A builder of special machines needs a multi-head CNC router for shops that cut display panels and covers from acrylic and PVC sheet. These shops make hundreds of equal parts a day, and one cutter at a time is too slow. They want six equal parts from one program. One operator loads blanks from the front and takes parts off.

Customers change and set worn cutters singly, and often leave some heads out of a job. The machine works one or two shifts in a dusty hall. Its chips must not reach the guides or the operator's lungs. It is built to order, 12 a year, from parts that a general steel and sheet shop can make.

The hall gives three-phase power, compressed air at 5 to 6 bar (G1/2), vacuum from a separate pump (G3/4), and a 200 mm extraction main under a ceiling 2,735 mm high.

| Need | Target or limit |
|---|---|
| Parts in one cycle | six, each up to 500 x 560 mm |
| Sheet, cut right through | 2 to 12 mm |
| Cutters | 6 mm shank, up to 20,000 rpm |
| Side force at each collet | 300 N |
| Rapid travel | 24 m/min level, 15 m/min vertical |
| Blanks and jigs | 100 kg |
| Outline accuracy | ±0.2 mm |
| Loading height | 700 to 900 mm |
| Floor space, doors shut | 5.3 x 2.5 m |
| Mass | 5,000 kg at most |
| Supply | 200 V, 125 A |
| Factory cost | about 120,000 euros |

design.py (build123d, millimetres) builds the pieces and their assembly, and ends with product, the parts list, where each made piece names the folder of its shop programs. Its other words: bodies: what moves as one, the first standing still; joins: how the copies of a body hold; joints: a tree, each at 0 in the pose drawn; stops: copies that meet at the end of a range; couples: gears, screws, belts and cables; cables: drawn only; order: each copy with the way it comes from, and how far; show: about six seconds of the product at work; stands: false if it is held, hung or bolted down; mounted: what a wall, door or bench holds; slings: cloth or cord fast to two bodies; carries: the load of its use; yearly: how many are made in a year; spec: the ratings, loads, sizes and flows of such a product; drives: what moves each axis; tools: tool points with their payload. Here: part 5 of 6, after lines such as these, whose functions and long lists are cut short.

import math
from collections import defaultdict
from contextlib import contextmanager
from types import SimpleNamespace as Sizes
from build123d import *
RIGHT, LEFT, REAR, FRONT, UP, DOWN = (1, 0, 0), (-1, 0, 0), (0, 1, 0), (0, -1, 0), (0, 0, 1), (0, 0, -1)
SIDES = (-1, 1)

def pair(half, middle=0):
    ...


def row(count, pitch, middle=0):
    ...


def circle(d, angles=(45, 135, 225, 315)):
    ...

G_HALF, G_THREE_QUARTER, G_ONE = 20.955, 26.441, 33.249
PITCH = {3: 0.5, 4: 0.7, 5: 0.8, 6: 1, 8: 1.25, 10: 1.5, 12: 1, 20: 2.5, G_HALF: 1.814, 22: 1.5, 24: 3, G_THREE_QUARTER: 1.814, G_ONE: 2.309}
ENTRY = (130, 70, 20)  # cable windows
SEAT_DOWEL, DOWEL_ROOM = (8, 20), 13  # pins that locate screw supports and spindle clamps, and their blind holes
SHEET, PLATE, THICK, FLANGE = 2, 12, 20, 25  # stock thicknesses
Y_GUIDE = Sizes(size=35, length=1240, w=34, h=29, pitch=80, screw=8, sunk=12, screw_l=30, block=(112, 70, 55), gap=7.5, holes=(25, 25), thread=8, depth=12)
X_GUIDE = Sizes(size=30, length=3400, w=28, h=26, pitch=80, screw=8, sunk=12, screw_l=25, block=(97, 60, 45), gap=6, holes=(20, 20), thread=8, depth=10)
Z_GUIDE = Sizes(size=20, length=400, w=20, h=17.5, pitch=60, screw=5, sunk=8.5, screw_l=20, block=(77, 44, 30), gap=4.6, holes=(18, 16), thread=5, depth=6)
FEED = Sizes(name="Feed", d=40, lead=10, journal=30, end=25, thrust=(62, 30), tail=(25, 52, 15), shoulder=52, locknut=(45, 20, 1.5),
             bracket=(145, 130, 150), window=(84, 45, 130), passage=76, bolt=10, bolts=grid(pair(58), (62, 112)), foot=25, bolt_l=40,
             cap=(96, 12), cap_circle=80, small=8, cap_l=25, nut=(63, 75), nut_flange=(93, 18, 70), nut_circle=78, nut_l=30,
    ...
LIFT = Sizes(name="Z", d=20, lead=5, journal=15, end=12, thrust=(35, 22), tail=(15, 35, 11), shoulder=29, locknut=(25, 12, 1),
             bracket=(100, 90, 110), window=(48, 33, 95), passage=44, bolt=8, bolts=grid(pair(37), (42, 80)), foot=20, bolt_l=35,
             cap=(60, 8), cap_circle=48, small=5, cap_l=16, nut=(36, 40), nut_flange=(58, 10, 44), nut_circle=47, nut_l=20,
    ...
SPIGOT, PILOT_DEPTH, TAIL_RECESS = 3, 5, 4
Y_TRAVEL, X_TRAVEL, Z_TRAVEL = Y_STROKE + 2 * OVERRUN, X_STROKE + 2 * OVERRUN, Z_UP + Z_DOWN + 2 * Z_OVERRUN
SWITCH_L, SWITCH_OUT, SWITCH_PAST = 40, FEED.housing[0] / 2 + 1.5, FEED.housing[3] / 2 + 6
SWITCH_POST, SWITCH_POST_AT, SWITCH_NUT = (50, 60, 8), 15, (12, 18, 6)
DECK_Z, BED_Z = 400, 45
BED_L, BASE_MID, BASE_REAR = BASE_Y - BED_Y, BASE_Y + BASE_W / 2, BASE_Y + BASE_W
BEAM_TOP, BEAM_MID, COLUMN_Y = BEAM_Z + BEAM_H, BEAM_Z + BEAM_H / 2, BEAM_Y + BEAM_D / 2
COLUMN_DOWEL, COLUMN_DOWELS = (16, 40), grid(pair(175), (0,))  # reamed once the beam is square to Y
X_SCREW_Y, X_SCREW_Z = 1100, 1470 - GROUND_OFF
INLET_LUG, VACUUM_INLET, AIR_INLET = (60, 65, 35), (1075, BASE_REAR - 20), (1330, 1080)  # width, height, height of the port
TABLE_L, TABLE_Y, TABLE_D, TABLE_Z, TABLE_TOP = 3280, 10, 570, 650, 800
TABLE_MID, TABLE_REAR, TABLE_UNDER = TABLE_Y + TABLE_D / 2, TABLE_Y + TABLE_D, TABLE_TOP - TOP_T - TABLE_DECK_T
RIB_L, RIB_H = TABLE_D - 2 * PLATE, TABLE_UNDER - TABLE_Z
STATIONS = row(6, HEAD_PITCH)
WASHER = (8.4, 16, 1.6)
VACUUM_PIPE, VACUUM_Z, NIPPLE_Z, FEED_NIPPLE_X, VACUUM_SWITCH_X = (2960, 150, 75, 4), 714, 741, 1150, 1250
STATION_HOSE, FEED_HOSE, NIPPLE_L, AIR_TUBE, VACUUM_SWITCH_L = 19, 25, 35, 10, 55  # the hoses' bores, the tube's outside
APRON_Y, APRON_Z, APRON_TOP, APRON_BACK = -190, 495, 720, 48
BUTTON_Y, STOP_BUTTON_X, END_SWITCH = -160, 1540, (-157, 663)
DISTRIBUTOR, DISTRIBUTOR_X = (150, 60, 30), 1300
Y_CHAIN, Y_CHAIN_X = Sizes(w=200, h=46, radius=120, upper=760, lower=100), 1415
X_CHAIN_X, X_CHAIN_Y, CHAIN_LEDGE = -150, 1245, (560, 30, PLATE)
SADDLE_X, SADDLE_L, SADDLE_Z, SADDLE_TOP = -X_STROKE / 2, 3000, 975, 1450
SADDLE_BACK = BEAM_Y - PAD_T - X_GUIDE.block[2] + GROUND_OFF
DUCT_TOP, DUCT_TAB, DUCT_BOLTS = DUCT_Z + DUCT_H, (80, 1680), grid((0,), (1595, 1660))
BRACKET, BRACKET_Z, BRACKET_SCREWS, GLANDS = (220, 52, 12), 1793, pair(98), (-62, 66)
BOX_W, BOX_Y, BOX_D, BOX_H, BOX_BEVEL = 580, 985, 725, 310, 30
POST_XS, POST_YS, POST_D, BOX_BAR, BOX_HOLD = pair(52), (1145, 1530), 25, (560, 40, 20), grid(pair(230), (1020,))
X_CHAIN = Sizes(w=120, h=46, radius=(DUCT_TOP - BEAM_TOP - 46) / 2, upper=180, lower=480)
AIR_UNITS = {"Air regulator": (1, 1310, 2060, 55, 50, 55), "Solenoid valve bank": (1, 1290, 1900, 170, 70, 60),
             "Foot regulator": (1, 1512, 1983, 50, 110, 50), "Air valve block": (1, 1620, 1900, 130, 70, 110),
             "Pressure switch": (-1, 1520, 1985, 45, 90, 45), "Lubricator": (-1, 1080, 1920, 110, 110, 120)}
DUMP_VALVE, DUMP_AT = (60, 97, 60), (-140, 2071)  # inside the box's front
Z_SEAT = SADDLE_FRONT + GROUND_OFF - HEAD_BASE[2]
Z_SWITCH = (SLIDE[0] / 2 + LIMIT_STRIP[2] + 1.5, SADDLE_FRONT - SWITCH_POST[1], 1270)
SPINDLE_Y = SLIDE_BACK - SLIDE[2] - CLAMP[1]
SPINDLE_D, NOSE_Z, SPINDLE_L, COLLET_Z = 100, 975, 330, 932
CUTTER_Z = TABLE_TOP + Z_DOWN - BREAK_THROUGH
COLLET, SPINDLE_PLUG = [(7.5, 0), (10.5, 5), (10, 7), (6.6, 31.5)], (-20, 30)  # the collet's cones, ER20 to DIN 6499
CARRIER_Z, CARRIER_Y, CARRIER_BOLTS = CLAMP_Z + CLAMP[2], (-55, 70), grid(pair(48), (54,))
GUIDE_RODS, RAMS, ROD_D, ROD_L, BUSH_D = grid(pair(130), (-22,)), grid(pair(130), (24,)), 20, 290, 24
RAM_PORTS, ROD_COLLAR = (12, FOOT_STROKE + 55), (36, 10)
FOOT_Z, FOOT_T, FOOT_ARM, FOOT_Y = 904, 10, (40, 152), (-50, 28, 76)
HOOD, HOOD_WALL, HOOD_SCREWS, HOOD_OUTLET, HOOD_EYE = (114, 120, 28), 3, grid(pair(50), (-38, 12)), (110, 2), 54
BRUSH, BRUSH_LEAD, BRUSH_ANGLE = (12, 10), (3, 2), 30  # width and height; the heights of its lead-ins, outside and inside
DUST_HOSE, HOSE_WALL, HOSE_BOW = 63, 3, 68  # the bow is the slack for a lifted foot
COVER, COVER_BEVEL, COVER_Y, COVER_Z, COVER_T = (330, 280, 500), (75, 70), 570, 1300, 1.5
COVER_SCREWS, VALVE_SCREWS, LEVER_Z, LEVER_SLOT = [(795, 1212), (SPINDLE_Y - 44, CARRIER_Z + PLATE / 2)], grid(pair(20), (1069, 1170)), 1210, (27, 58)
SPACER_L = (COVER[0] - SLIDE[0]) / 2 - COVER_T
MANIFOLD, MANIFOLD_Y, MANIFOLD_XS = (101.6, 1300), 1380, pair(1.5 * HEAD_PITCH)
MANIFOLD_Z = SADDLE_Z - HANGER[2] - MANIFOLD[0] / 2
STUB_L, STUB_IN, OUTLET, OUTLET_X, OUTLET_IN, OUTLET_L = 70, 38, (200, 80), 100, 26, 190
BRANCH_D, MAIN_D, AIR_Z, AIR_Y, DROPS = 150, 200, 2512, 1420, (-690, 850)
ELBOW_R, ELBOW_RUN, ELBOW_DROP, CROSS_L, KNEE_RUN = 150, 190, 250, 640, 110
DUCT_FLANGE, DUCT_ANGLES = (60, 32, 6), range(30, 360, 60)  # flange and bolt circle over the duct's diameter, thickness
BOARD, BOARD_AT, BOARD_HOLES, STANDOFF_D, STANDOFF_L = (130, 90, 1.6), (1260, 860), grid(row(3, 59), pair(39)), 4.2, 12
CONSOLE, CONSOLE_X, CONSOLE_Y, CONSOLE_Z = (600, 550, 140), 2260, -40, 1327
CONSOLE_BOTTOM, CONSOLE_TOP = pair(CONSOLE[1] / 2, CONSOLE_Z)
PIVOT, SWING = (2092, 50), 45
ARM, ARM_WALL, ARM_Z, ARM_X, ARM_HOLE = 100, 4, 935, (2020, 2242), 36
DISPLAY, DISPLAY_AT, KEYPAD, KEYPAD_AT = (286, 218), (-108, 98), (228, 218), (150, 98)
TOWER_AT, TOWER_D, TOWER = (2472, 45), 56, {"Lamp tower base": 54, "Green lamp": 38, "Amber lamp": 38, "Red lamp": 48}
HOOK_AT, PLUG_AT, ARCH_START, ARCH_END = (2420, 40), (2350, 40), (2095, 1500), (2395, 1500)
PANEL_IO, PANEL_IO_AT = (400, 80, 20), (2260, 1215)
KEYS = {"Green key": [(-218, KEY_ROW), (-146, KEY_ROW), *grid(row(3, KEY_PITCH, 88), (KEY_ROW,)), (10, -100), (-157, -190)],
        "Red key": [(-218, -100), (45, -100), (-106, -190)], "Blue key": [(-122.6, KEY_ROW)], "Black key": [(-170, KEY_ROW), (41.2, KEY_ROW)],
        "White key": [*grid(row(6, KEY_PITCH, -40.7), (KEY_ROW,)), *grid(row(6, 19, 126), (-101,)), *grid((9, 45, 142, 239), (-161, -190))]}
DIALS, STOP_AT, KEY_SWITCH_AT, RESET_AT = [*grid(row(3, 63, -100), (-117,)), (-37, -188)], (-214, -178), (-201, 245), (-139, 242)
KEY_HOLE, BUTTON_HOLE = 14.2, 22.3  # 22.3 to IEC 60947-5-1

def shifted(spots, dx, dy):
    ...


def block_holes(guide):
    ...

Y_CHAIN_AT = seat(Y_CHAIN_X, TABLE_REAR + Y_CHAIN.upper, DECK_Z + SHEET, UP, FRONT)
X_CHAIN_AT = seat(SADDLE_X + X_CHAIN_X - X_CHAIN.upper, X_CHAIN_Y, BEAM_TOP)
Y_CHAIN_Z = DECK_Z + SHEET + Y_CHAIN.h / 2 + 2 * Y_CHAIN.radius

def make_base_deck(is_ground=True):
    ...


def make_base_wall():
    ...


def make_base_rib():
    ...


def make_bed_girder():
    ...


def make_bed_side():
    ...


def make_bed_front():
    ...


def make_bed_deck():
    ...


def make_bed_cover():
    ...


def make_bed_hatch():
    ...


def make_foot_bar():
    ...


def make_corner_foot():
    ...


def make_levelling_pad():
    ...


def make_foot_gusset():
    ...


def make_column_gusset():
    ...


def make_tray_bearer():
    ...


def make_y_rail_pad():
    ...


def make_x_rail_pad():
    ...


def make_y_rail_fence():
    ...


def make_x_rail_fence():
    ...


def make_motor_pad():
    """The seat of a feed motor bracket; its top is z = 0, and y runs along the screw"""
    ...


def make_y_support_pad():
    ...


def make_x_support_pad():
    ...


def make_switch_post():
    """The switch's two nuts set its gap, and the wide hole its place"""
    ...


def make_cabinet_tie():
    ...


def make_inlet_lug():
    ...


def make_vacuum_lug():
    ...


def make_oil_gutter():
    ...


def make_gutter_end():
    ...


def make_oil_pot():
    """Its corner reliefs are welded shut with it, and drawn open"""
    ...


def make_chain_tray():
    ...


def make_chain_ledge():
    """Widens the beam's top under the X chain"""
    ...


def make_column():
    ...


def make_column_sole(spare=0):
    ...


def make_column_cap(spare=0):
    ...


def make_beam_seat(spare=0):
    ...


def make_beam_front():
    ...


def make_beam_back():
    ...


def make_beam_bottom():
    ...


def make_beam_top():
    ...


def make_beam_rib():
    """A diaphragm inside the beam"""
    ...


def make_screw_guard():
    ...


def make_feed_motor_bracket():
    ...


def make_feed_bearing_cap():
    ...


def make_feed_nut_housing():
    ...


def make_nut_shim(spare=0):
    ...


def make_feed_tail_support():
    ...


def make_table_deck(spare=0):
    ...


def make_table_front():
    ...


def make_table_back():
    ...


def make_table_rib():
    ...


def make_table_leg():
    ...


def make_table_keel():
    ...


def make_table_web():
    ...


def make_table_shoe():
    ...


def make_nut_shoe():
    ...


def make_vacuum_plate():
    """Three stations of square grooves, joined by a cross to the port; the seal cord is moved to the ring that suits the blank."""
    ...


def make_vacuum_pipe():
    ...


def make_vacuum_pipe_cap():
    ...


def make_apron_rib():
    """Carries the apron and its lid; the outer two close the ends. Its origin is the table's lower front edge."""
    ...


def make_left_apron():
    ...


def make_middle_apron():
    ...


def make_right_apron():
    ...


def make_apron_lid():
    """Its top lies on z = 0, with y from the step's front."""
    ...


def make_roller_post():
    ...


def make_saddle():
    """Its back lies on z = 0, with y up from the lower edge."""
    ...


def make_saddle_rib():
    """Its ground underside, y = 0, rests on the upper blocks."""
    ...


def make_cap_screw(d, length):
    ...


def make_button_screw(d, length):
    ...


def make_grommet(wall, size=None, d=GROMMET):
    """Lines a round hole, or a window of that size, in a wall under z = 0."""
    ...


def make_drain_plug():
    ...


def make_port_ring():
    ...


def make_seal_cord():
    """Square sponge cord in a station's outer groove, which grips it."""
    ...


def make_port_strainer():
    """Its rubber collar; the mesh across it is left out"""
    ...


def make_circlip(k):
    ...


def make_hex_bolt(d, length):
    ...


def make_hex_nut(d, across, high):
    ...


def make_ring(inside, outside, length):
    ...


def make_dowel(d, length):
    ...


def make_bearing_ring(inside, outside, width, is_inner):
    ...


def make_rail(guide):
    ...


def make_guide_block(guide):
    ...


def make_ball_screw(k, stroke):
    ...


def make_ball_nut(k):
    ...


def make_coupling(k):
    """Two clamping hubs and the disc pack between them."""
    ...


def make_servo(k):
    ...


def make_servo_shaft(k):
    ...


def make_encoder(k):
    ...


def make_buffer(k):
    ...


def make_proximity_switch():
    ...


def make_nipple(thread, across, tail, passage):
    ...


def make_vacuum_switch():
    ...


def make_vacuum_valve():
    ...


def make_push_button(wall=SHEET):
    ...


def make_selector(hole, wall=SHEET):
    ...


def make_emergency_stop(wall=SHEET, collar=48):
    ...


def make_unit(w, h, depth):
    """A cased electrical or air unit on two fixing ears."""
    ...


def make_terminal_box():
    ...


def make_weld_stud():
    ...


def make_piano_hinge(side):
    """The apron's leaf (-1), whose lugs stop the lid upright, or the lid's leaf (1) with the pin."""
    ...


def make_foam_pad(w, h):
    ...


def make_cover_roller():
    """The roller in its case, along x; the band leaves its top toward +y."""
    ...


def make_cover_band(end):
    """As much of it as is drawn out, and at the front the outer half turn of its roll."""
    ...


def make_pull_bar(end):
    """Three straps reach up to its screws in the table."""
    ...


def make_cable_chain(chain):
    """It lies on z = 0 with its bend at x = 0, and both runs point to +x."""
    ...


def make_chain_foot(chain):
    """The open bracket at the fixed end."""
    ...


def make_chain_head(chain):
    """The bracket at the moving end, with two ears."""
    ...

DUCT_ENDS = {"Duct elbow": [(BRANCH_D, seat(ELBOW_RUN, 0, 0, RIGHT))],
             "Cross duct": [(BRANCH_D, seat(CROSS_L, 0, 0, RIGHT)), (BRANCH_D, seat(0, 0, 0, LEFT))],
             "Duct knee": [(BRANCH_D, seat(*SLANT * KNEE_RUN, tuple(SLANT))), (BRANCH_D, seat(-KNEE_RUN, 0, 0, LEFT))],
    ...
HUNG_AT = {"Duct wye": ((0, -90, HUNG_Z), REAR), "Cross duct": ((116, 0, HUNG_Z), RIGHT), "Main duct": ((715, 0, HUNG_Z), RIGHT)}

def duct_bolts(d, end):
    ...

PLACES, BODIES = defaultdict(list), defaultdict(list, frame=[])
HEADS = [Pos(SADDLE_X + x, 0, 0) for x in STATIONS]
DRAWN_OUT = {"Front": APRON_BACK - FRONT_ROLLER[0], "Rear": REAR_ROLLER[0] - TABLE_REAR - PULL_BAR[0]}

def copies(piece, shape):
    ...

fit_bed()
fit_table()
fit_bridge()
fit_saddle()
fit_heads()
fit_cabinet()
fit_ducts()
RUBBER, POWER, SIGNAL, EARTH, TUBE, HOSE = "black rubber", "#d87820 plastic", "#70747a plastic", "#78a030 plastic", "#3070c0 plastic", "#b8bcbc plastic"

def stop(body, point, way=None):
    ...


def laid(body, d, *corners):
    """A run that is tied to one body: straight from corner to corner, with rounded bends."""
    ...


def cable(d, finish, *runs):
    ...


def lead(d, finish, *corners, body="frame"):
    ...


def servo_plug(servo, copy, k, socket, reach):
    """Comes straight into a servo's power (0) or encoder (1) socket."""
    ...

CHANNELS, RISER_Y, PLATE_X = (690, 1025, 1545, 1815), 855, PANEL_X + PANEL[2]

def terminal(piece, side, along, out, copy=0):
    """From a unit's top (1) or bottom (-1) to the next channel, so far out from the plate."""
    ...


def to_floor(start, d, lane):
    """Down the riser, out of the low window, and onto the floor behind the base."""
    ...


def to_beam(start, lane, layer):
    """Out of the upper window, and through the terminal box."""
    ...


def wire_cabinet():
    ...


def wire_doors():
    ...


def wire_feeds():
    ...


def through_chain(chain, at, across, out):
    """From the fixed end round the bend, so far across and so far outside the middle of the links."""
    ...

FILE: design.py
def wire_table():
    foot, low, rib = Y_CHAIN_AT.position.Y - Y_CHAIN.lower, DECK_Z + SHEET + Y_CHAIN.h / 2, TABLE_Z + RIB_H / 2
    mouth, (x, y), z, lane, d = TABLE_REAR - PLATE - NIPPLE_L, VACUUM_INLET, DECK_Z + INLET_LUG[2], Y_CHAIN_X - 45, FEED_HOSE + 2 * HOSE_WALL
    cable(d, HOSE, laid("frame", d, (x, y - NIPPLE_L, z), (x, foot - 130, z), (lane, foot - 130, low), (lane, foot, low)), through_chain(Y_CHAIN, Y_CHAIN_AT, -45, 0),
          laid("table", d, (lane, TABLE_REAR, Y_CHAIN_Z), (lane, mouth - 125, Y_CHAIN_Z), (FEED_NIPPLE_X, mouth - 125, NIPPLE_Z), (FEED_NIPPLE_X, mouth, NIPPLE_Z)))
    face, plug, side = TABLE_Y + PLATE + DISTRIBUTOR[2], DISTRIBUTOR_X + 60, Y_CHAIN_X + 150
    button = [(Y_CHAIN_X, 160, rib), (Y_CHAIN_X, -40, rib), (Y_CHAIN_X, *END_SWITCH), (STOP_BUTTON_X, *END_SWITCH), (STOP_BUTTON_X, END_SWITCH[0], APRON_TOP - 36)]
    ends = ((12, terminal("IO unit", -1, 45, 12), 40, [(plug, 160, rib), (plug, face, rib)]), (5, terminal("Safety relay", -1, 0, 75), 60, button),
            (5, terminal("Safety relay", -1, 25, 82), 52, [*button[:3], (45 - TABLE_L / 2, *END_SWITCH)]))
    for d, start, across, end in ends:
        way, lane = to_floor(start, d, across / 2 - 55), Y_CHAIN_X + across
        cable(d, RUBBER, laid("frame", d, *way, (side, *way[-1][1:]), (side, BASE_REAR + 110, low), (side, foot - 60, low), (lane, foot - 60, low), (lane, foot, low)),
              through_chain(Y_CHAIN, Y_CHAIN_AT, across, 0), laid("table", d, (lane, TABLE_REAR, Y_CHAIN_Z), (lane, 240, Y_CHAIN_Z), *end))
    lead(4, RUBBER, (VACUUM_SWITCH_X, TABLE_REAR - PLATE - VACUUM_SWITCH_L, NIPPLE_Z), (VACUUM_SWITCH_X, 250, NIPPLE_Z), (DISTRIBUTOR_X, face + 40, rib - 12),
         (DISTRIBUTOR_X, face, rib - 12), body="table")
    for k, (x, (dy, dz)) in enumerate(zip(STATIONS, circle(14, DUCT_ANGLES))):
        lead(STATION_HOSE + 2 * HOSE_WALL, HOSE, (x, mouth, NIPPLE_Z), (x, TABLE_MID + 40, NIPPLE_Z), body="table")
        socket, under = DISTRIBUTOR_X - 64 + 8 * k, TABLE_UNDER - 130 + dz
        lead(4, RUBBER, (socket, face, rib - 12), (socket, face + 30, rib - 12), (socket, TABLE_MID + dy, under),
             (x, TABLE_MID + dy, under), (x, TABLE_MID + dy, TABLE_UNDER - 85), body="table")
    for k, (x, (dy, dz)) in enumerate(zip((*STATIONS, None), (*circle(11, DUCT_ANGLES), (0, 2)))):
        socket, y, z = DISTRIBUTOR_X - 64 + 12 * k, END_SWITCH[0] + dy, END_SWITCH[1] + dz
        end = [(x, y, z), (x, y, APRON_TOP - 36)] if x else [(TABLE_L / 2 - 30, y, z)]
        lead(4, RUBBER, (socket, face, rib + 14), (socket, face + 60 - 5 * k, rib + 14), (Y_CHAIN_X + dy, face + 60 - 5 * k, rib + dz), (Y_CHAIN_X + dy, -40, rib + dz),
             (Y_CHAIN_X + dy, y, z), *end, body="table")


CHAIN_TOP = DUCT_TOP - X_CHAIN.h / 2


def to_saddle(way, d, lane, layer):
    """Along the beam and through the X chain, in that lane and layer."""
    y, z = X_CHAIN_Y + lane, BEAM_TOP + X_CHAIN.h / 2 - layer
    return [*laid("frame", d, *way, (1100, y, z), (X_CHAIN_AT.position.X + X_CHAIN.lower, y, z)), *through_chain(X_CHAIN, X_CHAIN_AT, lane, layer)]


def air_port(piece, along, up, reach):
    """Comes into the back of an air unit, from inside the valve box."""
    side, y, z = AIR_UNITS[piece][:3]
    return [(SADDLE_X + side * (BOX_W / 2 - out), y + along, z + up) for out in (reach, 0)]


def dump_port(along):
    return [(SADDLE_X + DUMP_AT[0] + along, BOX_Y + SHEET + DUMP_VALVE[2] + out, DUMP_AT[1]) for out in (60, 0)]


def into_valve_box(way, d, finish, layer, port, lane=-45):
    x, y, z = SADDLE_X + X_CHAIN_X, X_CHAIN_Y + lane, CHAIN_TOP + layer
    rise = x + 55 - layer
    cable(d, finish, to_saddle(way, d, lane, layer), laid("saddle", d, (x, y, z), (rise, y, z), (rise, y, port[0][2]), *port))


def wire_valve_box():
    x, y, z = *AIR_INLET, BEAM_TOP + INLET_LUG[2]
    into_valve_box([(x - NIPPLE_L, y, z), (x - 80, y, z)], AIR_TUBE, TUBE, -11, air_port("Air regulator", -10, 0, 80))
    for k, (piece, along) in enumerate((("Solenoid valve bank", 68), ("Air valve block", 40), ("Pressure switch", 7), ("Lubricator", 0))):
        into_valve_box(to_beam(terminal("IO unit", 1, 10 * k - 45, 80), -45, 6 * k - 4), 5, SIGNAL, 5.5 * k - 3, air_port(piece, along, 8, 150))
    into_valve_box(to_beam(terminal("Safety relay", 1, 15, 95), 45, 0), 4, SIGNAL, 0, dump_port(-35), 45)
    for k, port in enumerate((dump_port(35), air_port("Air valve block", -40, 0, 40), air_port("Pressure switch", -7, 0, 40))):
        lead(6, TUBE, *air_port("Air regulator", 10, 7 * k - 7, 40)[::-1], *port, body="saddle")
    for start, end in ((dump_port(15), air_port("Solenoid valve bank", 50, 0, 40)), (dump_port(-5), air_port("Foot regulator", 8, 0, 60)),
                       (air_port("Foot regulator", -8, 0, 30), air_port("Solenoid valve bank", 35, -7, 30))):
        lead(6, TUBE, *start[::-1], *end, body="saddle")
    # The oil line to the X nut; its branches to the blocks and Z screws are left out, and the Y axis has grease nipples
    x, y, port, flange = SADDLE_X - 75, X_CHAIN_Y - 47, air_port("Lubricator", 20, 0, 215), SADDLE_X - (FEED.housing[3] + FEED.nut_flange[1]) / 2
    lead(4, HOSE, *port[::-1], (x, y, port[0][2]), (x, y, X_SCREW_Z), (flange, y - 25, X_SCREW_Z), (flange, X_SCREW_Y + FEED.nut_flange[0] / 2, X_SCREW_Z), body="saddle")


def wire_head(k):
    x, slide, lane = SADDLE_X + STATIONS[k], f"slide {k + 1}", row(6, 13)[k]
    duct_y, mouth = SADDLE_BACK + 48 + 1.3 * abs(lane), SADDLE_BACK - BRACKET[2] - 22
    thick, thin = [x + gland for gland in GLANDS]

    def to_gland(start, d, layer, gland):
        y, z = X_CHAIN_Y + lane, CHAIN_TOP + layer
        inside = laid("saddle", d, (SADDLE_X + X_CHAIN_X, y, z), (SADDLE_X + lane, y, z), (SADDLE_X + lane, duct_y, z - 35),
                      (gland, duct_y, BRACKET_Z), (gland, mouth, BRACKET_Z))
        return [*to_saddle(to_beam(start, lane, -layer), d, lane, layer), *inside]

    top = NOSE_Z + SPINDLE_L + SPINDLE_PLUG[1]
    arch = [stop("saddle", (x - 132, 768, 1808), (-0.68, -0.73, 0)), stop(slide, (x - 200, 675, 1705), (0, -0.2, -0.98)), stop(slide, (x - 116, 650, 1556), (0.58, 0, -0.81))]
    plug = stop(slide, (x + SPINDLE_PLUG[0], SPINDLE_Y, top), DOWN)
    cable(36, RUBBER, [stop("saddle", (thick, mouth, BRACKET_Z), FRONT), *arch, plug])
    cable(11, POWER, to_gland(terminal("Spindle inverter", -1, 30, 130, k), 11, -11, thick - 5), [*arch, plug])
    valve = Vector(x, COVER_Y + 20, LEVER_Z + 36)
    tubes = [*(("Solenoid valve bank", 14 * k - 60, 7 * s, valve + Vector(12 * s, 0, 0)) for s in SIDES),
             ("Air valve block", 11 * k - 28, -7, (x + 25, SPINDLE_Y, NOSE_Z + SPINDLE_L))]
    for (unit, along, up, end), (dx, dz) in zip(tubes, circle(17, (-60, 0, 60))):
        port, down, z = air_port(unit, along, up, 290 - 3 * lane - dz), (SADDLE_X + 3 * lane + dz, BOX_HOLD[0][1]), BRACKET_Z + dz
        inside = [(*down, port[0][2]), (*down, 1730 + dz), (thick + dx, duct_y + 12, z - 18), (thick + dx, SADDLE_BACK + 25, z), (thick + dx, mouth, z)]
        cable(6, TUBE, laid("saddle", 6, *port[::-1], *inside), [*arch, stop(slide, end, DOWN)])
    for (across, y), (n, height) in ((ram, p) for ram in RAMS for p in enumerate(RAM_PORTS)):
        s, z = math.copysign(1, across), LEVER_Z - 30 + 50 * n
        lead(4, TUBE, (x + 27 * s, valve.Y, z), (x + 80 * s, valve.Y, z), (x + 80 * s, SPINDLE_Y + y, CARRIER_Z + PLATE + height),
             (x + across - 22 * s, SPINDLE_Y + y, CARRIER_Z + PLATE + height), body=slide)
    for socket, (d, finish, layer, shift) in enumerate(((9, RUBBER, 1, 3.5), (6, RUBBER, 11, -4.5))):
        end = servo_plug("Z servo", k, LIFT, socket, 0)[0]
        sweep = ([stop("saddle", (x + 88, end.Y - 5, end.Z + 40), (0.1, -0.3, -0.95)), stop("saddle", end, LEFT)] if socket else
                 [stop("saddle", (x + 92, end.Y - 8, BRACKET_Z - 52), (0.15, -0.3, -0.94)), stop("saddle", end + Vector(-8, 0, 14), (-0.42, 0.36, -0.83))])
        cable(d, finish, to_gland(terminal("Z servo amplifier", 1, 16 * (k % 3 - 1), 110 + 30 * socket, k // 3), d, layer, thin + shift), sweep)
        if socket == 0:
            cable(22, RUBBER, [stop("saddle", (thin, mouth, BRACKET_Z), FRONT), *sweep])
            tail, y, z = x + Z_SWITCH[0] + SWITCH_L, *Z_SWITCH[1:]
            drop = laid("saddle", 3, end + Vector(6, 0, -25), (x + 122, Z_SEAT, 1500), (tail + 11, Z_SEAT, z + 60), (tail + 11, Z_SEAT, z), (tail + 11, y, z), (tail, y, z))
            cable(3, RUBBER, to_gland(terminal("IO unit", 1, 10 * k + 10, 80), 3, 16, thin), sweep[:1], drop)
    hood, stub = (x, SPINDLE_Y + HOOD_OUTLET[0], FOOT_Z + HOOD_OUTLET[1]), (x, MANIFOLD_Y - STUB_IN - STUB_L, MANIFOLD_Z)
    cable(DUST_HOSE + 2 * HOSE_WALL, HOSE, [stop(f"foot {k + 1}", hood, REAR), stop("saddle", (x - HOSE_BOW, (hood[1] + stub[1]) / 2, MANIFOLD_Z), REAR), stop("saddle", stub, REAR)])


def coil(body, start, low, end, pitch, r=11):
    """A coiled cord that hangs from both ends and turns round a low point."""
    down, bottom, up = [Vector(low) + Vector(way) * 2 * r for way in (FRONT, DOWN, REAR)]
    spine = Wire([Edge.make_line(start, down), Edge.make_three_point_arc(down, bottom, up), Edge.make_line(up, end)])
    count, run = 6 * round(spine.length / pitch), []
    for k in range(count + 1):
        way = spine % (k / count)
        out = way.cross(Vector(RIGHT)).normalized().rotate(Axis((0, 0, 0), way), 60 * k)
        run.append(stop(body, spine @ (k / count) + out * r, (way.cross(out) + way * pitch / (2 * math.pi * r)).normalized()))
    return run


def wire_console():
    body, (x, y), rear = "console", PIVOT, CONSOLE_Y + CONSOLE[2]
    module = rear - SHEET - PANEL_IO[2]

    def behind(spot, depth):
        return Vector(CONSOLE_X + spot[0], CONSOLE_Y + depth, CONSOLE_Z + spot[1])

    loop = [((1543, 486, 12), (0.6, -0.8, 0)), ((1850, 270, 14), (0.97, -0.2, 0.1)), ((2130, 120, 378), (0.2, -0.28, 0.94)),
            ((x + 52, y, 730), (-0.2, 0, 0.98)), ((x, y, ARM_Z - ARM / 2), UP)]
    stop_button = behind(STOP_AT, 45 - SHEET)
    ends = {20: [(x - 3, y - 3, 1120), (x + 30, module + 5, PANEL_IO_AT[1] - PANEL_IO[1] / 2)], 7: [(x + 7, y + 7, 1090), stop_button + Vector(0, 45, 0), stop_button]}
    for d, start, off in ((20, terminal("Terminal strip", 1, -60, 22), -3), (7, terminal("Safety relay", -1, 0, 90), 7)):  # side by side through the arm
        way, beside = to_floor(start, 20, 1.5 * off - 8), Vector(off, off, 0)
        cable(d, RUBBER, laid("frame", d, *way, (1355 - 1.5 * off, *way[-1][1:]), (1355 - 1.5 * off, 900, way[-1][2])),
              [stop("frame", Vector(point) + beside, heading) for point, heading in loop], laid(body, d, (x + off, y + off, CONSOLE_BOTTOM), *ends[d]))
    reset, contact = behind(RESET_AT, 36), stop_button + Vector(0, 0, 7)
    lead(4, SIGNAL, reset, (reset.X, y, reset.Z), (contact.X, y, reset.Z - 80), (contact.X, y, contact.Z), contact, body=body)
    switches = [*(behind(p, 24 - SHEET) for spots in KEYS.values() for p in spots), *(behind(p, 30 - SHEET) for p in DIALS)]
    for k, back in enumerate(sorted(switches, key=tuple)):
        pin = Vector(row(len(switches), 8, PANEL_IO_AT[0])[k], module, PANEL_IO_AT[1] + (32 if back.Z < PANEL_IO_AT[1] - 5 else -32))
        lead(4, SIGNAL, back, back + Vector(0, 18, 0), pin - Vector(0, 18, 0), pin, body=body)
    top = PANEL_IO_AT[1] + PANEL_IO[1] / 2
    for back in (behind(KEY_SWITCH_AT, 30), behind((DISPLAY_AT[0] + 40, DISPLAY_AT[1] - 60), 70)):
        lead(4, SIGNAL, back, (back.X, module + 8, back.Z), (back.X + 12, module + 8, top), body=body)
    lead(5, SIGNAL, (*TOWER_AT, CONSOLE_TOP - 20), (*TOWER_AT, top + 120), (PANEL_IO_AT[0] + 180, module + 8, top), body=body)
    cnc, keypad = behind((DISPLAY_AT[0] + 100, DISPLAY_AT[1]), 70), behind(KEYPAD_AT, 40)
    lead(6, SIGNAL, cnc, cnc + Vector(0, 30, 0), keypad + Vector(0, 60, 0), keypad, body=body)
    lead(5, SIGNAL, (*PLUG_AT, CONSOLE_BOTTOM + 20), (*PLUG_AT, CONSOLE_BOTTOM + 50), (PLUG_AT[0], module + 8, top - PANEL_IO[1]), body=body)
    (x, z), (far, _) = ARCH_START, ARCH_END
    cable(16, RUBBER, laid(body, 16, (x, CONSOLE_Y + 70, z), (x, rear + 55, z), (x + 22, rear + 55, z + 85)), [stop("frame", (2225, 142, 1662), RIGHT)],
          laid("frame", 16, (2335, 120, 1615), (far, 116, z), (far, 250, z), (far, 250, CHANNELS[1]), *terminal("XY servo amplifier", -1, -25, far - PLATE_X)[::-1]))
    (x, y), hook = PLUG_AT, HOOK_AT[0]
    over = [stop(body, (hook - 22, y + 12, 960), UP), stop(body, (hook, y - 9, CONSOLE_BOTTOM - 43), RIGHT), stop(body, (hook + 22, y + 12, 960), DOWN)]
    cable(3.6, RUBBER, [stop(body, (x, y, CONSOLE_BOTTOM - 62), DOWN)], coil(body, (x, y, 830), (x + 28, y, 385), (x + 42, y, 590), 6.5),
          [stop(body, (hook - 22, y + 12, 720), UP)], over, coil(body, (hook + 2, y + 30, 845), (hook - 12, y + 30, 125), (hook - 22, y + 30, 660), 14),
          [stop(body, (hook, y - 19, CONSOLE_BOTTOM - 330), UP)])


wire_cabinet()
wire_doors()
wire_feeds()
wire_table()
wire_valve_box()
for number in range(len(HEADS)):
    wire_head(number)
wire_console()
for drop, manifold, sag in zip(DROPS, MANIFOLD_XS, ((-70, 120), (50, 60))):
    cable(BRANCH_D, HOSE, [stop("frame", (drop, AIR_Y, AIR_Z - ELBOW_DROP), DOWN), stop("saddle", (drop + sag[0], AIR_Y + sag[1], 1700), (-0.3, 0, -0.95)),
                           stop("saddle", (SADDLE_X + manifold + OUTLET_X, MANIFOLD_Y, MANIFOLD_Z + OUTLET_IN + OUTLET_L), DOWN)])

# ---- Parts list

S235, DC01, CREAM = "mild steel S235", "steel DC01", "#dcdbc8 paint"
MADE = [
    (S235, CREAM, ["Base deck", "Base wall", "Base rib", "Bed girder", "Bed side", "Bed front", "Bed deck", "Foot bar", "Corner foot", "Levelling pad",
        "Foot gusset", "Column gusset", "Y rail pad", "X rail pad", "Motor pad", "Y support pad", "X support pad", "Inlet lug", "Column", "Column sole",
        "Column cap", "Beam seat", "Beam front", "Beam back", "Beam bottom", "Beam top", "Beam rib", "Table deck", "Table front", "Table back", "Table rib",
        "Table leg", "Table keel", "Table web", "Table shoe", "Nut shoe", "Vacuum pipe", "Vacuum pipe cap", "Apron rib", "Saddle", "Saddle rib", "Nut arm",
        "Box post", "Dust manifold", "Manifold stub", "Manifold hanger", "Pressure foot", "Switch post", "Cabinet tie", "Box bar",
        "Arm doubler", "Mullion", "Cabinet foot", "Lifting lug", "Panel bar", "Console arm", "Console arm root", "Console arm cap", "Swivel socket",
        "Upper arm", "Vacuum lug", "Tray bearer", "Chain ledge", "Door lug", "Roller post", "Y rail fence", "X rail fence"]),
    (S235, "blackened steel", ["Nut shim", "Limit strip"]),
    (DC01, CREAM, ["Bed cover", "Oil gutter", "Gutter end", "Oil pot", "Screw guard", "Left apron", "Middle apron", "Right apron", "Apron lid",
        "Cable duct", "Cable duct lid", "Cable duct end", "Cable duct frame", "Hand hole cover", "Valve box floor", "Valve box", "Valve box left",
        "Valve box right", "Head cover", "Cabinet shell", "Cabinet floor", "Cabinet roof", "Door frame", "Front door", "Rear door", "Console case",
        "Console back", "Bed hatch"]),
    (DC01, "#4a4c52 paint", ["Operator panel"]),
    ("galvanised steel DX51D", "zinc steel", ["Chain tray", "Mounting plate", "Back clip"]),
    ("cast iron", CREAM, ["Feed motor bracket", "Z motor bracket", "Feed nut housing", "Z nut housing", "Head base", "Swivel trunnion"]),
    ("steel C45", "blackened steel", ["Feed bearing cap", "Z bearing cap", "Feed tail support", "Z tail support"]),
    ("aluminium 6061-T6", "aluminium", ["Z slide", "Spindle clamp", "Rod carrier"]),
    ("hardened shaft steel", "steel", ["Guide rod"]),
    ("phenolic laminate", "#8e4034 plastic", ["Vacuum plate"]),
    ("phenolic laminate", "#6b4630 plastic", ["Conduit bracket"]),
    ("PA12", "#a08c94 plastic", ["Dust hood"]),
    ("foam", "black rubber", ["Door seal"]),
    ("stainless steel 304", "stainless steel", ["Console handle"]),
    ("FR4", "green plastic", ["Brake board"]),
]
STANDARDS = {"Cap screw": "ISO4762", "Button screw": "ISO7380", "Hex bolt": "ISO4017"}


def thread(d, start, end, male=False, pitch=None):
    return {"male": male, "d": d, "pitch": pitch or PITCH[d], "from": list(start), "to": list(end)}


def tapped(d, z0, z1, spots=((0, 0),), **words):
    return [thread(d, (x, y, z0), (x, y, z1), **words) for x, y in spots]


def stud(d, z0, z1, pitch=None):
    return tapped(d, z0, z1, male=True, pitch=pitch)


def bought(name, finish, grams, threads=None, **words):
    return {"bought": name, "finish": finish, "grams": grams, **({"threads": threads} if threads else {}), **words}


def axis_parts(axis, guide, k, stroke, grams):
    screw, top = f"ground ball screw {k.d} x {k.lead}, class C5, stroke {stroke}, with preloaded flange nut", SPIGOT + k.thrust[1]
    return {f"{axis} rail": bought(f"profile rail size {guide.size}, HGR{guide.size} x {guide.length}", "steel", grams[0]),
            f"{axis} guide block": bought(f"profile rail block size {guide.size}, HGH{guide.size}CA, with wipers", "steel", grams[1],
                                          tapped(guide.thread, guide.block[2], guide.block[2] - guide.depth, block_holes(guide))),
            f"{axis} ball screw": bought(screw, "steel", grams[2], stud(k.journal, top - 2, top + k.locknut[1] + 2, k.locknut[2])),
            f"{axis} ball nut": bought(screw, "steel", grams[3])}


def drive_parts(k, servo, thrust, tail, grams):
    return {f"{k.name} servo": bought(servo, "black paint", grams[0]), f"{k.name} servo shaft": bought(servo, "steel", grams[1]),
            f"{k.name} encoder": bought(servo, "#c0202e plastic", grams[2]),
            f"{k.name} thrust bearing inner": bought(thrust, "steel", grams[3]), f"{k.name} thrust bearing outer": bought(thrust, "steel", 2 * grams[3]),
            f"{k.name} tail bearing inner": {"bought": tail}, f"{k.name} tail bearing outer": {"bought": tail},
            f"{k.name} bearing locknut": bought(f"precision locknut M{k.journal} x {k.locknut[2]} with locking screw", "blackened steel", grams[3],
                                                tapped(k.journal, 0, k.locknut[1], pitch=k.locknut[2])),
            f"{k.name} circlip": bought(f"circlip DIN 471, {k.tail[0]} x {k.circlip[2]}", "blackened steel", grams[6], material="spring steel", flexible=True),
            f"{k.name} coupling": bought(f"disc coupling {k.coupling[0]} with clamp hubs, bores {k.end} and {k.shaft[0]}", "aluminium", grams[4]),
            f"{k.name} buffer": bought(f"urethane buffer {k.buffer[0]} x {k.buffer[1]} on a steel stud M{k.small}", "#c89030 plastic", grams[5], stud(k.small, 0, -1.5 * k.small))}


def duct_part(piece, name, finish, grams):
    nuts = [thread(8, bolt.position, (bolt * Pos(0, 0, -DUCT_FLANGE[2])).position) for end in DUCT_ENDS[piece][1:] for bolt in duct_bolts(*end)]
    if piece in HUNG_AT:
        top = Vector(HUNG_AT[piece][0])
        name, nuts = f"{name}, with suspension band M8", [*nuts, thread(8, top, top - Vector(0, 0, 16))]
    return {piece: bought(name, finish, grams, nuts)}


SPINDLE = "air-cooled high-frequency motor spindle 100 mm, 3.5 kW, 1.7 N m, 200 V 14 A, 20000 rpm, ER20, ceramic bearings, air purge, thermistor"
CYLINDER = "air cylinder ISO 6432, bore 25, stroke 60, 6 bar, with long rod"
LOCK = "quarter-turn cam lock 22 mm, slotted, with stops and friction spring"
WAY_COVER = "spring roll-up way cover 1560 wide, travel 800, pull 80 N, with coated polyester band, wiper, feet and pull bar"
CONTROL, MDI, LAMPS = "CNC with 10.4 inch display, 24 V 40 W", "CNC keypad unit", "LED lamp tower 56 mm, three tiers, 24 V 3 W"
BLACK, GREY = "black plastic", "#55575c plastic"
BOUGHT = {
    **{name: {"bought": name.replace(kind, standard), "finish": "blackened steel"} for name in PLACES for kind, standard in STANDARDS.items() if name.startswith(kind)},
    "Lock nut M24": {"bought": "ISO4032 M24"}, "Hood screw": {"bought": "TAPPING 4.2x22"}, "Board standoff": {"bought": f"STANDOFF M3x{STANDOFF_L}"},
    "Sheet screw": {"bought": "TAPPING 4.8x13"}, "Panel screw": {"bought": "TAPPING 4.2x13"}, "Clinch nut": {"bought": "CLINCH M5"},
    "Washer M8": {"bought": "ISO7089 M8"}, "Cable grommet": bought("rubber grommet 25 for a 2 mm wall", RUBBER, 1.4, material="rubber EPDM"),
    "Arm grommet": bought("rubber grommet 36 for a 4 mm wall", RUBBER, 2.6, material="rubber EPDM"),
    "Window grommet": bought("rubber grommet 130 x 70 for a 2 mm wall", RUBBER, 7, material="rubber EPDM"),
    "Head dowel": {"bought": "ISO2338 8x30"}, "Stop pin": {"bought": "ISO2338 10x20"}, "Long dowel": {"bought": "ISO2338 10x45"},
    "Seat dowel": {"bought": "ISO2338 8x20"}, "Column dowel": {"bought": "ISO2338 16x40"}, "Nut M5": {"bought": "ISO4032 M5"},
    "Port ring": {"bought": "ORING 30x3"}, "Switch nut": {"bought": "ISO4035 M12x1"},
    "Seal cord": bought("closed-cell sponge seal cord 6 x 6 for vacuum tables, cut to length", "#b8aca4 plastic", 15, material="foam"),
    "Port strainer": bought("push-in mesh strainer 14 with rubber collar", RUBBER, 1, material="rubber NBR"),
    "Manifold cap": bought("push-on rubber end cap for 101.6 tube", "#7c9094 plastic", 70, material="rubber EPDM"),
    "Hose cuff": bought("rubber hose cuff 150", "#9a9aa2 plastic", 380, material="rubber EPDM"),
    "Hood brush": bought("antistatic nylon ring brush 114 x 120 x 10, dense short trim with bevelled edges, adhesive back", "#a08c94 plastic", 35, material="PA6"),
    "Rod collar": bought("slit clamp collar 20 x 36 x 10 with its screw", "blackened steel", 55),
    "Drain plug": bought("rubber blanking plug 25 for a 2 mm wall", RUBBER, 2.5, material="rubber NBR"),
    "Weld stud": bought("weld stud M6 x 12 with ring terminal and nut", "zinc steel", 6, material=S235),
    "Ceiling hanger": bought("duct hanger M8 with ceiling plate", "zinc steel", 65, stud(8, 0, -14)),
    **axis_parts("Y", Y_GUIDE, FEED, Y_TRAVEL, (7800, 1450, 9700, 1500)),
    **axis_parts("X", X_GUIDE, FEED, X_TRAVEL, (15200, 880, 8600, 1500)),
    **axis_parts("Z", Z_GUIDE, LIFT, Z_TRAVEL, (880, 300, 750, 350)),
    **drive_parts(FEED, "AC servo motor 1.8 kW, 11 N m (27 peak), 200 V 10 A, 130 mm flange, absolute encoder", "sealed 60 degree angular contact bearing pair 30TAC62",
                  "BEARING 6205", (10800, 800, 400, 150, 550, 50, 2)),
    **drive_parts(LIFT, "AC servo motor 0.5 kW, 2 N m (7 peak), 200 V 3 A, 90 mm flange, absolute encoder, 24 V brake 3 N m", "sealed angular contact bearing pair 7202",
                  "BEARING 6202", (3400, 190, 200, 30, 100, 7, 0.8)),
    "Overtravel switch": bought("inductive proximity switch M12 x 1, range 4, normally closed, 24 V", "steel", 20, stud(12, 0, SWITCH_L)),
    "Z limit switch": bought("inductive proximity switch M12 x 1, range 4, normally open, 24 V", "steel", 20, stud(12, 0, SWITCH_L)),
    "Spindle motor": bought(SPINDLE, "blackened steel", 11500), "Spindle shaft": bought(SPINDLE, "steel", 1000, stud(24, COLLET_Z + 7 - NOSE_Z, -20, 1)),
    "Collet nut": bought("ER20 mini clamping nut M24 x 1, DIN 6499", "blackened steel", 35, tapped(24, 19, 7, pitch=1)),
    "Collet": bought("ER20 spring collet, DIN 6499, to clamp 6 mm shanks", "steel", 50, material="spring steel"),
    "Cutter": bought("hardened HSS single-flute router bit 6 x 60", "steel", 12),
    "Air cylinder": bought(CYLINDER, "aluminium", 240, stud(22, 0, -20)), "Piston rod": bought(CYLINDER, "steel", 170, tapped(6, 0, 14)),
    "Rod bush": bought("oil-impregnated bronze flange bush 20 x 24 x 40", "bronze", 50, material="sintered bronze"),
    "Cover spacer": bought("hexagon spacer M5 x 60, male and female", "zinc steel", 40, stud(5, 0, -10) + tapped(5, SPACER_L, SPACER_L - 12)),
    "Lever valve": bought("hand lever shut-off air valve G1/8 for two lines, venting, with detents", "#2c2c2e paint", 450, tapped(5, 0, -12, shifted(VALVE_SCREWS, 0, -LEVER_Z))),
    "Spindle conduit gland": bought("conduit gland G1 for 36 mm conduit", BLACK, 25, stud(G_ONE, 0, -16)),
    "Servo conduit gland": bought("conduit gland G1/2 for 22 mm conduit", BLACK, 12, stud(G_HALF, 0, -16)),
    "Supply gland": bought("conduit gland M50 x 1.5", "#c8bda8 plastic", 110, stud(50, 0, -12, 1.5)),
    "Supply gland nut": bought("gland locknut M50 x 1.5", GREY, 12, tapped(50, 0, 7, pitch=1.5)),
    "Hose nipple": bought("hose nipple G1/2 for 19 mm hose", "brass", 55, stud(G_HALF, 0, -11)),
    "Feed nipple": bought("hose nipple G3/4 for 25 mm hose", "brass", 80, stud(G_THREE_QUARTER, 0, -11)),
    "Air fitting": bought("push-in fitting G1/2 for 10 mm tube", "brass", 80, stud(G_HALF, 0, -11)),
    "Vacuum switch": bought("vacuum switch G1/2, set to -0.4 bar, 24 V", "#8a8a90 plastic", 120, stud(G_HALF, 0, -11)),
    "Vacuum valve": bought("3/2 angle solenoid vacuum valve G1/2 with vent, 24 V 6 W", "brass", 450, stud(G_HALF, 0, 12)),

    **{f"{axis} {part}": bought(f"cable chain {chain.w} x {chain.h}, R{chain.radius:g}, with end brackets", BLACK, grams, material="PA6")
       for axis, chain in (("Y", Y_CHAIN), ("X", X_CHAIN)) for part, grams in (("cable chain", 2200), ("chain foot", 60), ("chain head", 80))},
    "Cover roller": bought(WAY_COVER, "zinc steel", 7000), "Front pull bar": bought(WAY_COVER, "zinc steel", 1900), "Rear pull bar": bought(WAY_COVER, "zinc steel", 2200),
    **{f"{end} cover band": bought(WAY_COVER, GREY, round(1.6 * length, -1), material="fabric") for end, length in DRAWN_OUT.items()},
    "Pivot bush": bought("bronze plain bush 10 x 16 x 15", "bronze", 13, material="sintered bronze"),
    "Table distributor": bought("sensor and valve distributor, 16 sockets, 24 V", "#d8b820 plastic", 300),
    "Panel IO module": bought("operator panel input and output module, 24 V", GREY, 600),
    **{leaf: bought("weld-on steel piano hinge 36 x 1 with 90 degree stop", CREAM, 420, material=DC01) for leaf in ("Apron hinge leaf", "Lid hinge leaf")},
    "Door hinge": bought("concealed lift-off cabinet hinge, screw-on frame part", "zinc steel", 210, material=S235),
    "Door pin": bought("concealed lift-off cabinet hinge, weld-on pin", CREAM, 21, material=S235),
    "Door lock": bought(LOCK, "chrome", 70, stud(22, -SHEET, 5)), "Door lock cam": bought(LOCK, "zinc steel", 60),
    "Door lock bezel": bought("ring nut M22 x 1.5", "chrome", 9, tapped(22, 0, 5)),
    "Table corner pad": bought("self-adhesive foam pad 78 x 112", "#e0823a plastic", 6, material="foam"),
    "Console corner pad": bought("self-adhesive foam pad 34 x 168", "#d09060 plastic", 4, material="foam"),
    "Outlet reducer": bought("weld-on steel duct boot, flat oval 200 x 80 to 150", CREAM, 1100, material=S235),
    **duct_part("Duct elbow", "flanged duct elbow 150, 90 degrees", "zinc steel", 2200), **duct_part("Duct knee", "flanged duct bend 150, 45 degrees", "zinc steel", 2400),
    **duct_part("Slant duct", "flanged duct 150, short", "zinc steel", 2700), "Damper lever": bought("flanged duct damper 200", "brass", 90),
    **duct_part("Cross duct", "flanged duct 150", "zinc steel", 4000), **duct_part("Duct wye", "flanged duct wye 200 / 150 / 150", "zinc steel", 6200),
    **duct_part("Duct damper", "flanged duct damper 200", "#4c4c4e paint", 3000), **duct_part("Main duct", "flanged spiral duct 200", "zinc steel", 5500),
    "Air regulator": bought("air filter regulator G1/4 with gauge, 6 bar", "#38383c plastic", 400),
    "Solenoid valve bank": bought("bank of six 5/2 solenoid air valves for two supply pressures, 24 V 6 W", "#38383c plastic", 1200),
    "Foot regulator": bought("relieving precision air regulator G1/4, 0.1 to 2 bar, set to 0.5", "#8a8a90 plastic", 300),
    "Air dump valve": bought("3/2 solenoid air dump valve G1/4, vents without power, 24 V 3 W", "#38383c plastic", 500),
    "Pressure switch": bought("air pressure switch, 24 V", "#8a8a90 plastic", 250),
    "Air valve block": bought("solenoid valve block for the spindles' air purge, 24 V 4 W", "#38383c plastic", 1100),
    "Lubricator": bought("central oil lubricator with level switch, 24 V 10 W", "white plastic", 1500),
    "Terminal box": bought("steel junction box 335 x 200 x 327", "#8a9ea8 paint", 7500),
    "Spindle inverter": bought("spindle inverter 3.7 kW, 200 V 17 A, with heat sink, fan, overload trip, brake chopper and safe torque off", GREY, 2400),
    "Servo power supply": bought("regenerative servo power supply module 11 kW, 200 V, with heat sink and fan", "#d8b820 plastic", 6300),
    "Line reactor": bought("three-phase line reactor 0.14 mH, 200 V 50 A, with covered terminals", GREY, 4500),
    "XY servo amplifier": bought("two-axis servo amplifier, 40 A peak each, with safe torque off", "#d8b820 plastic", 5500),
    "Z servo amplifier": bought("three-axis servo amplifier, 20 A peak each, with safe torque off", "#d8b820 plastic", 3000),
    "Main breaker": bought("moulded-case circuit breaker, 3 poles, 125 A, with door shaft", GREY, 1750),
    "Main contactor": bought("contactor, 3 poles, 125 A, 24 V coil, with mirror contact", GREY, 2000),
    "Safety relay": bought("two-channel safety relay with monitored reset and a block of delayed contacts, 24 V 6 W", "#d8b820 plastic", 600),
    "Braking resistors": bought("bank of six aluminium-clad braking resistors, 40 ohm, on a heat sink with thermal cut-out", "aluminium", 3600),
    "Control power supply": bought("enclosed power supply 200 V to 24 V 10 A, short-circuit proof", "aluminium", 1000),
    "IO unit": bought("CNC input and output unit with optocouplers, 96 in, 64 out, 24 V", GREY, 1200),
    "Terminal strip": bought("terminal strip on DIN rail, with earth bar", GREY, 900),
    "Branch breakers": bought("circuit breakers on DIN rail: six of 25 A, one of 50 A, one of 6 A", GREY, 2900),
    "Inlet filter": bought("cabinet inlet filter with louvres", "#38383c plastic", 600),
    "Filter fan": bought("cabinet filter fan 24 V 20 W", "#38383c plastic", 1500), "Breaker handle": bought("door handle for the breaker", BLACK, 350),
    "Display unit": bought(CONTROL, GREY, 3200), "Screen": bought(CONTROL, "#18181a plastic", 300),
    "Keypad unit": bought(MDI, GREY, 900), "Key mat": bought(MDI, "#c4b8a4 plastic", 100),
    **{key: bought(f"snap-in lit push button 18 x 18, 24 V, {key.split()[0].lower()}", f"{colour} plastic", 8)
       for key, colour in zip(KEYS, ("#1fa862", "#c8283a", "#1f6fc0", "black", "#d8d8dc"))},
    "Rotary switch": bought("snap-in rotary code switch with knob, 24 V", "#303236 plastic", 25),
    "Key switch": bought("snap-in key switch 22 mm, 24 V", "chrome", 40), "Pump switch": bought("snap-in selector switch 22 mm, 24 V", BLACK, 30),
    "Vacuum button": bought("snap-in push button 22 mm, 24 V, green", "#1c5038 plastic", 30),
    "Table stop button": bought("snap-in emergency stop button 22 mm, latching mushroom, 24 V, two channels", "#8c2028 plastic", 60),
    "End stop button": bought("snap-in emergency stop button 22 mm for a 12 mm wall, latching mushroom, 24 V, two channels", "#e02838 plastic", 60),
    "Reset button": bought("snap-in push button 22 mm, 24 V, blue", "#1f8fc0 plastic", 30),
    "Emergency stop button": bought("snap-in emergency stop button 22 mm, 24 V, two channels", "#e02838 plastic", 60),
    "Pendant socket": bought("snap-in round socket 22 mm with keyed plug, 19 poles", BLACK, 60),
    "Pendant": bought("hand wheel pendant with axis and step switches, 5 V", "#38383c plastic", 600),
    "Pendant hook": bought("screw hook M5 with collar", "zinc steel", 16, stud(5, 0, 6)),
    "Clamp knob": bought("star knob screw DIN 6336, M8 x 42", BLACK, 50, stud(8, 0, 42)),
    **{tier: bought(LAMPS, f"{colour} plastic", 80) for tier, colour in zip(TOWER, ("#c8c6b4", "#20b070", "#e07818", "#c81828"))},
}

# The work: each head routs its whole field out of 3 mm sheet
FIELD, WORK_T = (500, 560), 3
CUT_XS, CUT_YS = pair(FIELD[0] / 2, -SADDLE_X), pair(FIELD[1] / 2, SPINDLE_Y - TABLE_MID)
PLUNGE = TABLE_TOP - CUTTER_Z
FOOT_RISE = TABLE_TOP + WORK_T - (FOOT_Z - HOOD[2] - BRUSH[1] + PLUNGE)


def all_heads(letter, value):
    return {f"{letter}{k + 1}": value for k in range(len(HEADS))}


def cutting(turns, seconds, **move):
    return {"move": {**move, **all_heads("S", 360 * turns)}, "seconds": seconds}


if __name__ == "__main__":
    assembly = Compound(children=[
        *copies("Levelling pad", make_levelling_pad()),  # Levelling pad
        *copies("Base deck", make_base_deck()),  # Base deck
        *copies("Base wall", make_base_wall()),  # Base wall
        *copies("Base rib", make_base_rib()),  # Base rib
        *copies("Bed deck", make_bed_deck()),  # Bed deck
        *copies("Bed girder", make_bed_girder()),  # Bed girder
        *copies("Bed front", make_bed_front()),  # Bed front
        *copies("Bed side", make_bed_side()),  # Bed side
        *copies("Corner foot", make_corner_foot()),  # Corner foot
        *copies("Foot bar", make_foot_bar()),  # Foot bar
        *copies("Foot gusset", make_foot_gusset()),  # Foot gusset
        *copies("Y rail pad", make_y_rail_pad()),  # Y rail pad
        *copies("Y rail fence", make_y_rail_fence()),  # Y rail fence
        *copies("Y support pad", make_y_support_pad()),  # Y support pad
        *copies("Motor pad", make_motor_pad()),  # Motor pad
        *copies("Weld stud", make_weld_stud()),  # Weld stud
        *copies("Inlet lug", make_inlet_lug()),  # Inlet lug
        *copies("Vacuum lug", make_vacuum_lug()),  # Vacuum lug
        *copies("Hose nipple", make_nipple(G_HALF, 24, STATION_HOSE, STATION_HOSE - 4)),  # Hose nipple
        *copies("Feed nipple", make_nipple(G_THREE_QUARTER, 30, FEED_HOSE, FEED_HOSE - 4)),  # Feed nipple
        *copies("Air fitting", make_nipple(G_HALF, 24, 17, AIR_TUBE)),  # Air fitting
        *copies("Switch post", make_switch_post()),  # Switch post
        *copies("Overtravel switch", make_proximity_switch()),  # Overtravel switch
        *copies("Switch nut", make_hex_nut(*SWITCH_NUT)),  # Switch nut
        *copies("Hex bolt M24x90", make_hex_bolt(24, 90)),  # Hex bolt M24x90
        *copies("Lock nut M24", make_hex_nut(24, 36, 21.5)),  # Lock nut M24
        *copies("Bed cover", make_bed_cover()),  # Bed cover
        *copies("Bed hatch", make_bed_hatch()),  # Bed hatch
        *copies("Button screw M5x10", make_button_screw(5, 10)),  # Button screw M5x10
        *copies("Oil gutter", make_oil_gutter()),  # Oil gutter
        *copies("Gutter end", make_gutter_end()),  # Gutter end
        *copies("Oil pot", make_oil_pot()),  # Oil pot
        *copies("Drain plug", make_drain_plug()),  # Drain plug
        *copies("Chain tray", make_chain_tray()),  # Chain tray
        *copies("Tray bearer", make_tray_bearer()),  # Tray bearer
        *copies("Button screw M6x12", make_button_screw(6, 12)),  # Button screw M6x12
        *copies("Y rail", make_rail(Y_GUIDE)),  # Y rail
        *copies("Cap screw M8x30", make_cap_screw(8, 30)),  # Cap screw M8x30
        *copies("Y guide block", make_guide_block(Y_GUIDE)),  # Y guide block
        *copies("Y ball screw", make_ball_screw(FEED, Y_TRAVEL)),  # Y ball screw
        *copies("Y ball nut", make_ball_nut(FEED)),  # Y ball nut
        *copies("Feed nut housing", make_feed_nut_housing()),  # Feed nut housing
        *copies("Feed bearing cap", make_feed_bearing_cap()),  # Feed bearing cap
        *copies("Feed thrust bearing inner", make_bearing_ring(FEED.journal, *FEED.thrust, True)),  # Feed thrust bearing inner
        *copies("Feed thrust bearing outer", make_bearing_ring(FEED.journal, *FEED.thrust, False)),  # Feed thrust bearing outer
        *copies("Feed bearing locknut", make_ring(FEED.journal, *FEED.locknut[:2])),  # Feed bearing locknut
        *copies("Feed motor bracket", make_feed_motor_bracket()),  # Feed motor bracket
        *copies("Cap screw M8x25", make_cap_screw(8, 25)),  # Cap screw M8x25
        *copies("Feed buffer", make_buffer(FEED)),  # Feed buffer
        *copies("Feed coupling", make_coupling(FEED)),  # Feed coupling
        *copies("Feed servo", make_servo(FEED)),  # Feed servo
        *copies("Feed servo shaft", make_servo_shaft(FEED)),  # Feed servo shaft
        *copies("Feed encoder", make_encoder(FEED)),  # Feed encoder
        *copies("Feed tail bearing inner", make_bearing_ring(*FEED.tail, True)),  # Feed tail bearing inner
        *copies("Feed tail bearing outer", make_bearing_ring(*FEED.tail, False)),  # Feed tail bearing outer
        *copies("Feed circlip", make_circlip(FEED)),  # Feed circlip
        *copies("Feed tail support", make_feed_tail_support()),  # Feed tail support
        *copies("Cap screw M10x40", make_cap_screw(10, 40)),  # Cap screw M10x40
        *copies("Cap screw M10x45", make_cap_screw(10, 45)),  # Cap screw M10x45
        *copies("Seat dowel", make_dowel(*SEAT_DOWEL)),  # Seat dowel
        *copies("Nut shim", make_nut_shim()),  # Nut shim
        *copies("Table deck", make_table_deck()),  # Table deck
        *copies("Table front", make_table_front()),  # Table front
        *copies("Table back", make_table_back()),  # Table back
        *copies("Table rib", make_table_rib()),  # Table rib
        *copies("Table leg", make_table_leg()),  # Table leg
        *copies("Table keel", make_table_keel()),  # Table keel
        *copies("Table web", make_table_web()),  # Table web
        *copies("Table shoe", make_table_shoe()),  # Table shoe
        *copies("Nut shoe", make_nut_shoe()),  # Nut shoe
        *copies("Apron rib", make_apron_rib()),  # Apron rib
        *copies("Vacuum pipe", make_vacuum_pipe()),  # Vacuum pipe
        *copies("Vacuum pipe cap", make_vacuum_pipe_cap()),  # Vacuum pipe cap
        *copies("Vacuum valve", make_vacuum_valve()),  # Vacuum valve
        *copies("Vacuum switch", make_vacuum_switch()),  # Vacuum switch
        *copies("Table distributor", make_unit(*DISTRIBUTOR)),  # Table distributor
        *copies("Cap screw M8x35", make_cap_screw(8, 35)),  # Cap screw M8x35
        *copies("Roller post", make_roller_post()),  # Roller post
        *copies("Cover roller", make_cover_roller()),  # Cover roller
        *copies("Front cover band", make_cover_band("Front")),  # Front cover band
        *copies("Rear cover band", make_cover_band("Rear")),  # Rear cover band
        *copies("Front pull bar", make_pull_bar("Front")),  # Front pull bar
        *copies("Rear pull bar", make_pull_bar("Rear")),  # Rear pull bar
        *copies("Button screw M5x16", make_button_screw(5, 16)),  # Button screw M5x16
        *copies("Y chain foot", make_chain_foot(Y_CHAIN)),  # Y chain foot
        *copies("Y cable chain", make_cable_chain(Y_CHAIN)),  # Y cable chain
        *copies("Y chain head", make_chain_head(Y_CHAIN)),  # Y chain head
        *copies("Button screw M6x16", make_button_screw(6, 16)),  # Button screw M6x16
        *copies("Port ring", make_port_ring()),  # Port ring
        *copies("Vacuum plate", make_vacuum_plate()),  # Vacuum plate
        *copies("Seal cord", make_seal_cord()),  # Seal cord
        *copies("Port strainer", make_port_strainer()),  # Port strainer
        *copies("Washer M8", make_ring(*WASHER)),  # Washer M8
        *copies("Left apron", make_left_apron()),  # Left apron
        *copies("Middle apron", make_middle_apron()),  # Middle apron
        *copies("Right apron", make_right_apron()),  # Right apron
        *copies("Apron hinge leaf", make_piano_hinge(-1)),  # Apron hinge leaf
        *copies("Lid hinge leaf", make_piano_hinge(1)),  # Lid hinge leaf
        *copies("Apron lid", make_apron_lid()),  # Apron lid
        *copies("Vacuum button", make_push_button()),  # Vacuum button
        *copies("Table stop button", make_emergency_stop(collar=30)),  # Table stop button
        *copies("End stop button", make_emergency_stop(PLATE)),  # End stop button
        *copies("Pump switch", make_selector(BUTTON_HOLE, PLATE)),  # Pump switch
        *copies("Table corner pad", make_foam_pad(78, 112)),  # Table corner pad
        *copies("Column sole", make_column_sole()),  # Column sole
        *copies("Column", make_column()),  # Column
        *copies("Column gusset", make_column_gusset()),  # Column gusset
        *copies("Column cap", make_column_cap()),  # Column cap
        *copies("Column dowel", make_dowel(*COLUMN_DOWEL)),  # Column dowel
        *copies("Hex bolt M20x45", make_hex_bolt(20, 45)),  # Hex bolt M20x45
        *copies("Beam front", make_beam_front()),  # Beam front
        *copies("Beam bottom", make_beam_bottom()),  # Beam bottom
        *copies("Beam rib", make_beam_rib()),  # Beam rib
        *copies("Cabinet tie", make_cabinet_tie()),  # Cabinet tie
        *copies("Beam top", make_beam_top()),  # Beam top
        *copies("Beam back", make_beam_back()),  # Beam back
        *copies("Chain ledge", make_chain_ledge()),  # Chain ledge
        *copies("Beam seat", make_beam_seat()),  # Beam seat
        *copies("X rail pad", make_x_rail_pad()),  # X rail pad
        *copies("X rail fence", make_x_rail_fence()),  # X rail fence
        *copies("X support pad", make_x_support_pad()),  # X support pad
        *copies("X rail", make_rail(X_GUIDE)),  # X rail
        *copies("X guide block", make_guide_block(X_GUIDE)),  # X guide block
        *copies("X ball screw", make_ball_screw(FEED, X_TRAVEL)),  # X ball screw
        *copies("X ball nut", make_ball_nut(FEED)),  # X ball nut
        *copies("Screw guard", make_screw_guard()),  # Screw guard
        *copies("Terminal box", make_terminal_box()),  # Terminal box
        *copies("Window grommet", make_grommet(SHEET, ENTRY)),  # Window grommet
        *copies("Saddle", make_saddle()),  # Saddle
        *copies("Saddle rib", make_saddle_rib()),  # Saddle rib
        *copies("Head dowel", make_dowel(8, 30)),  # Head dowel
        *copies("Long dowel", make_dowel(10, 45)),  # Long dowel
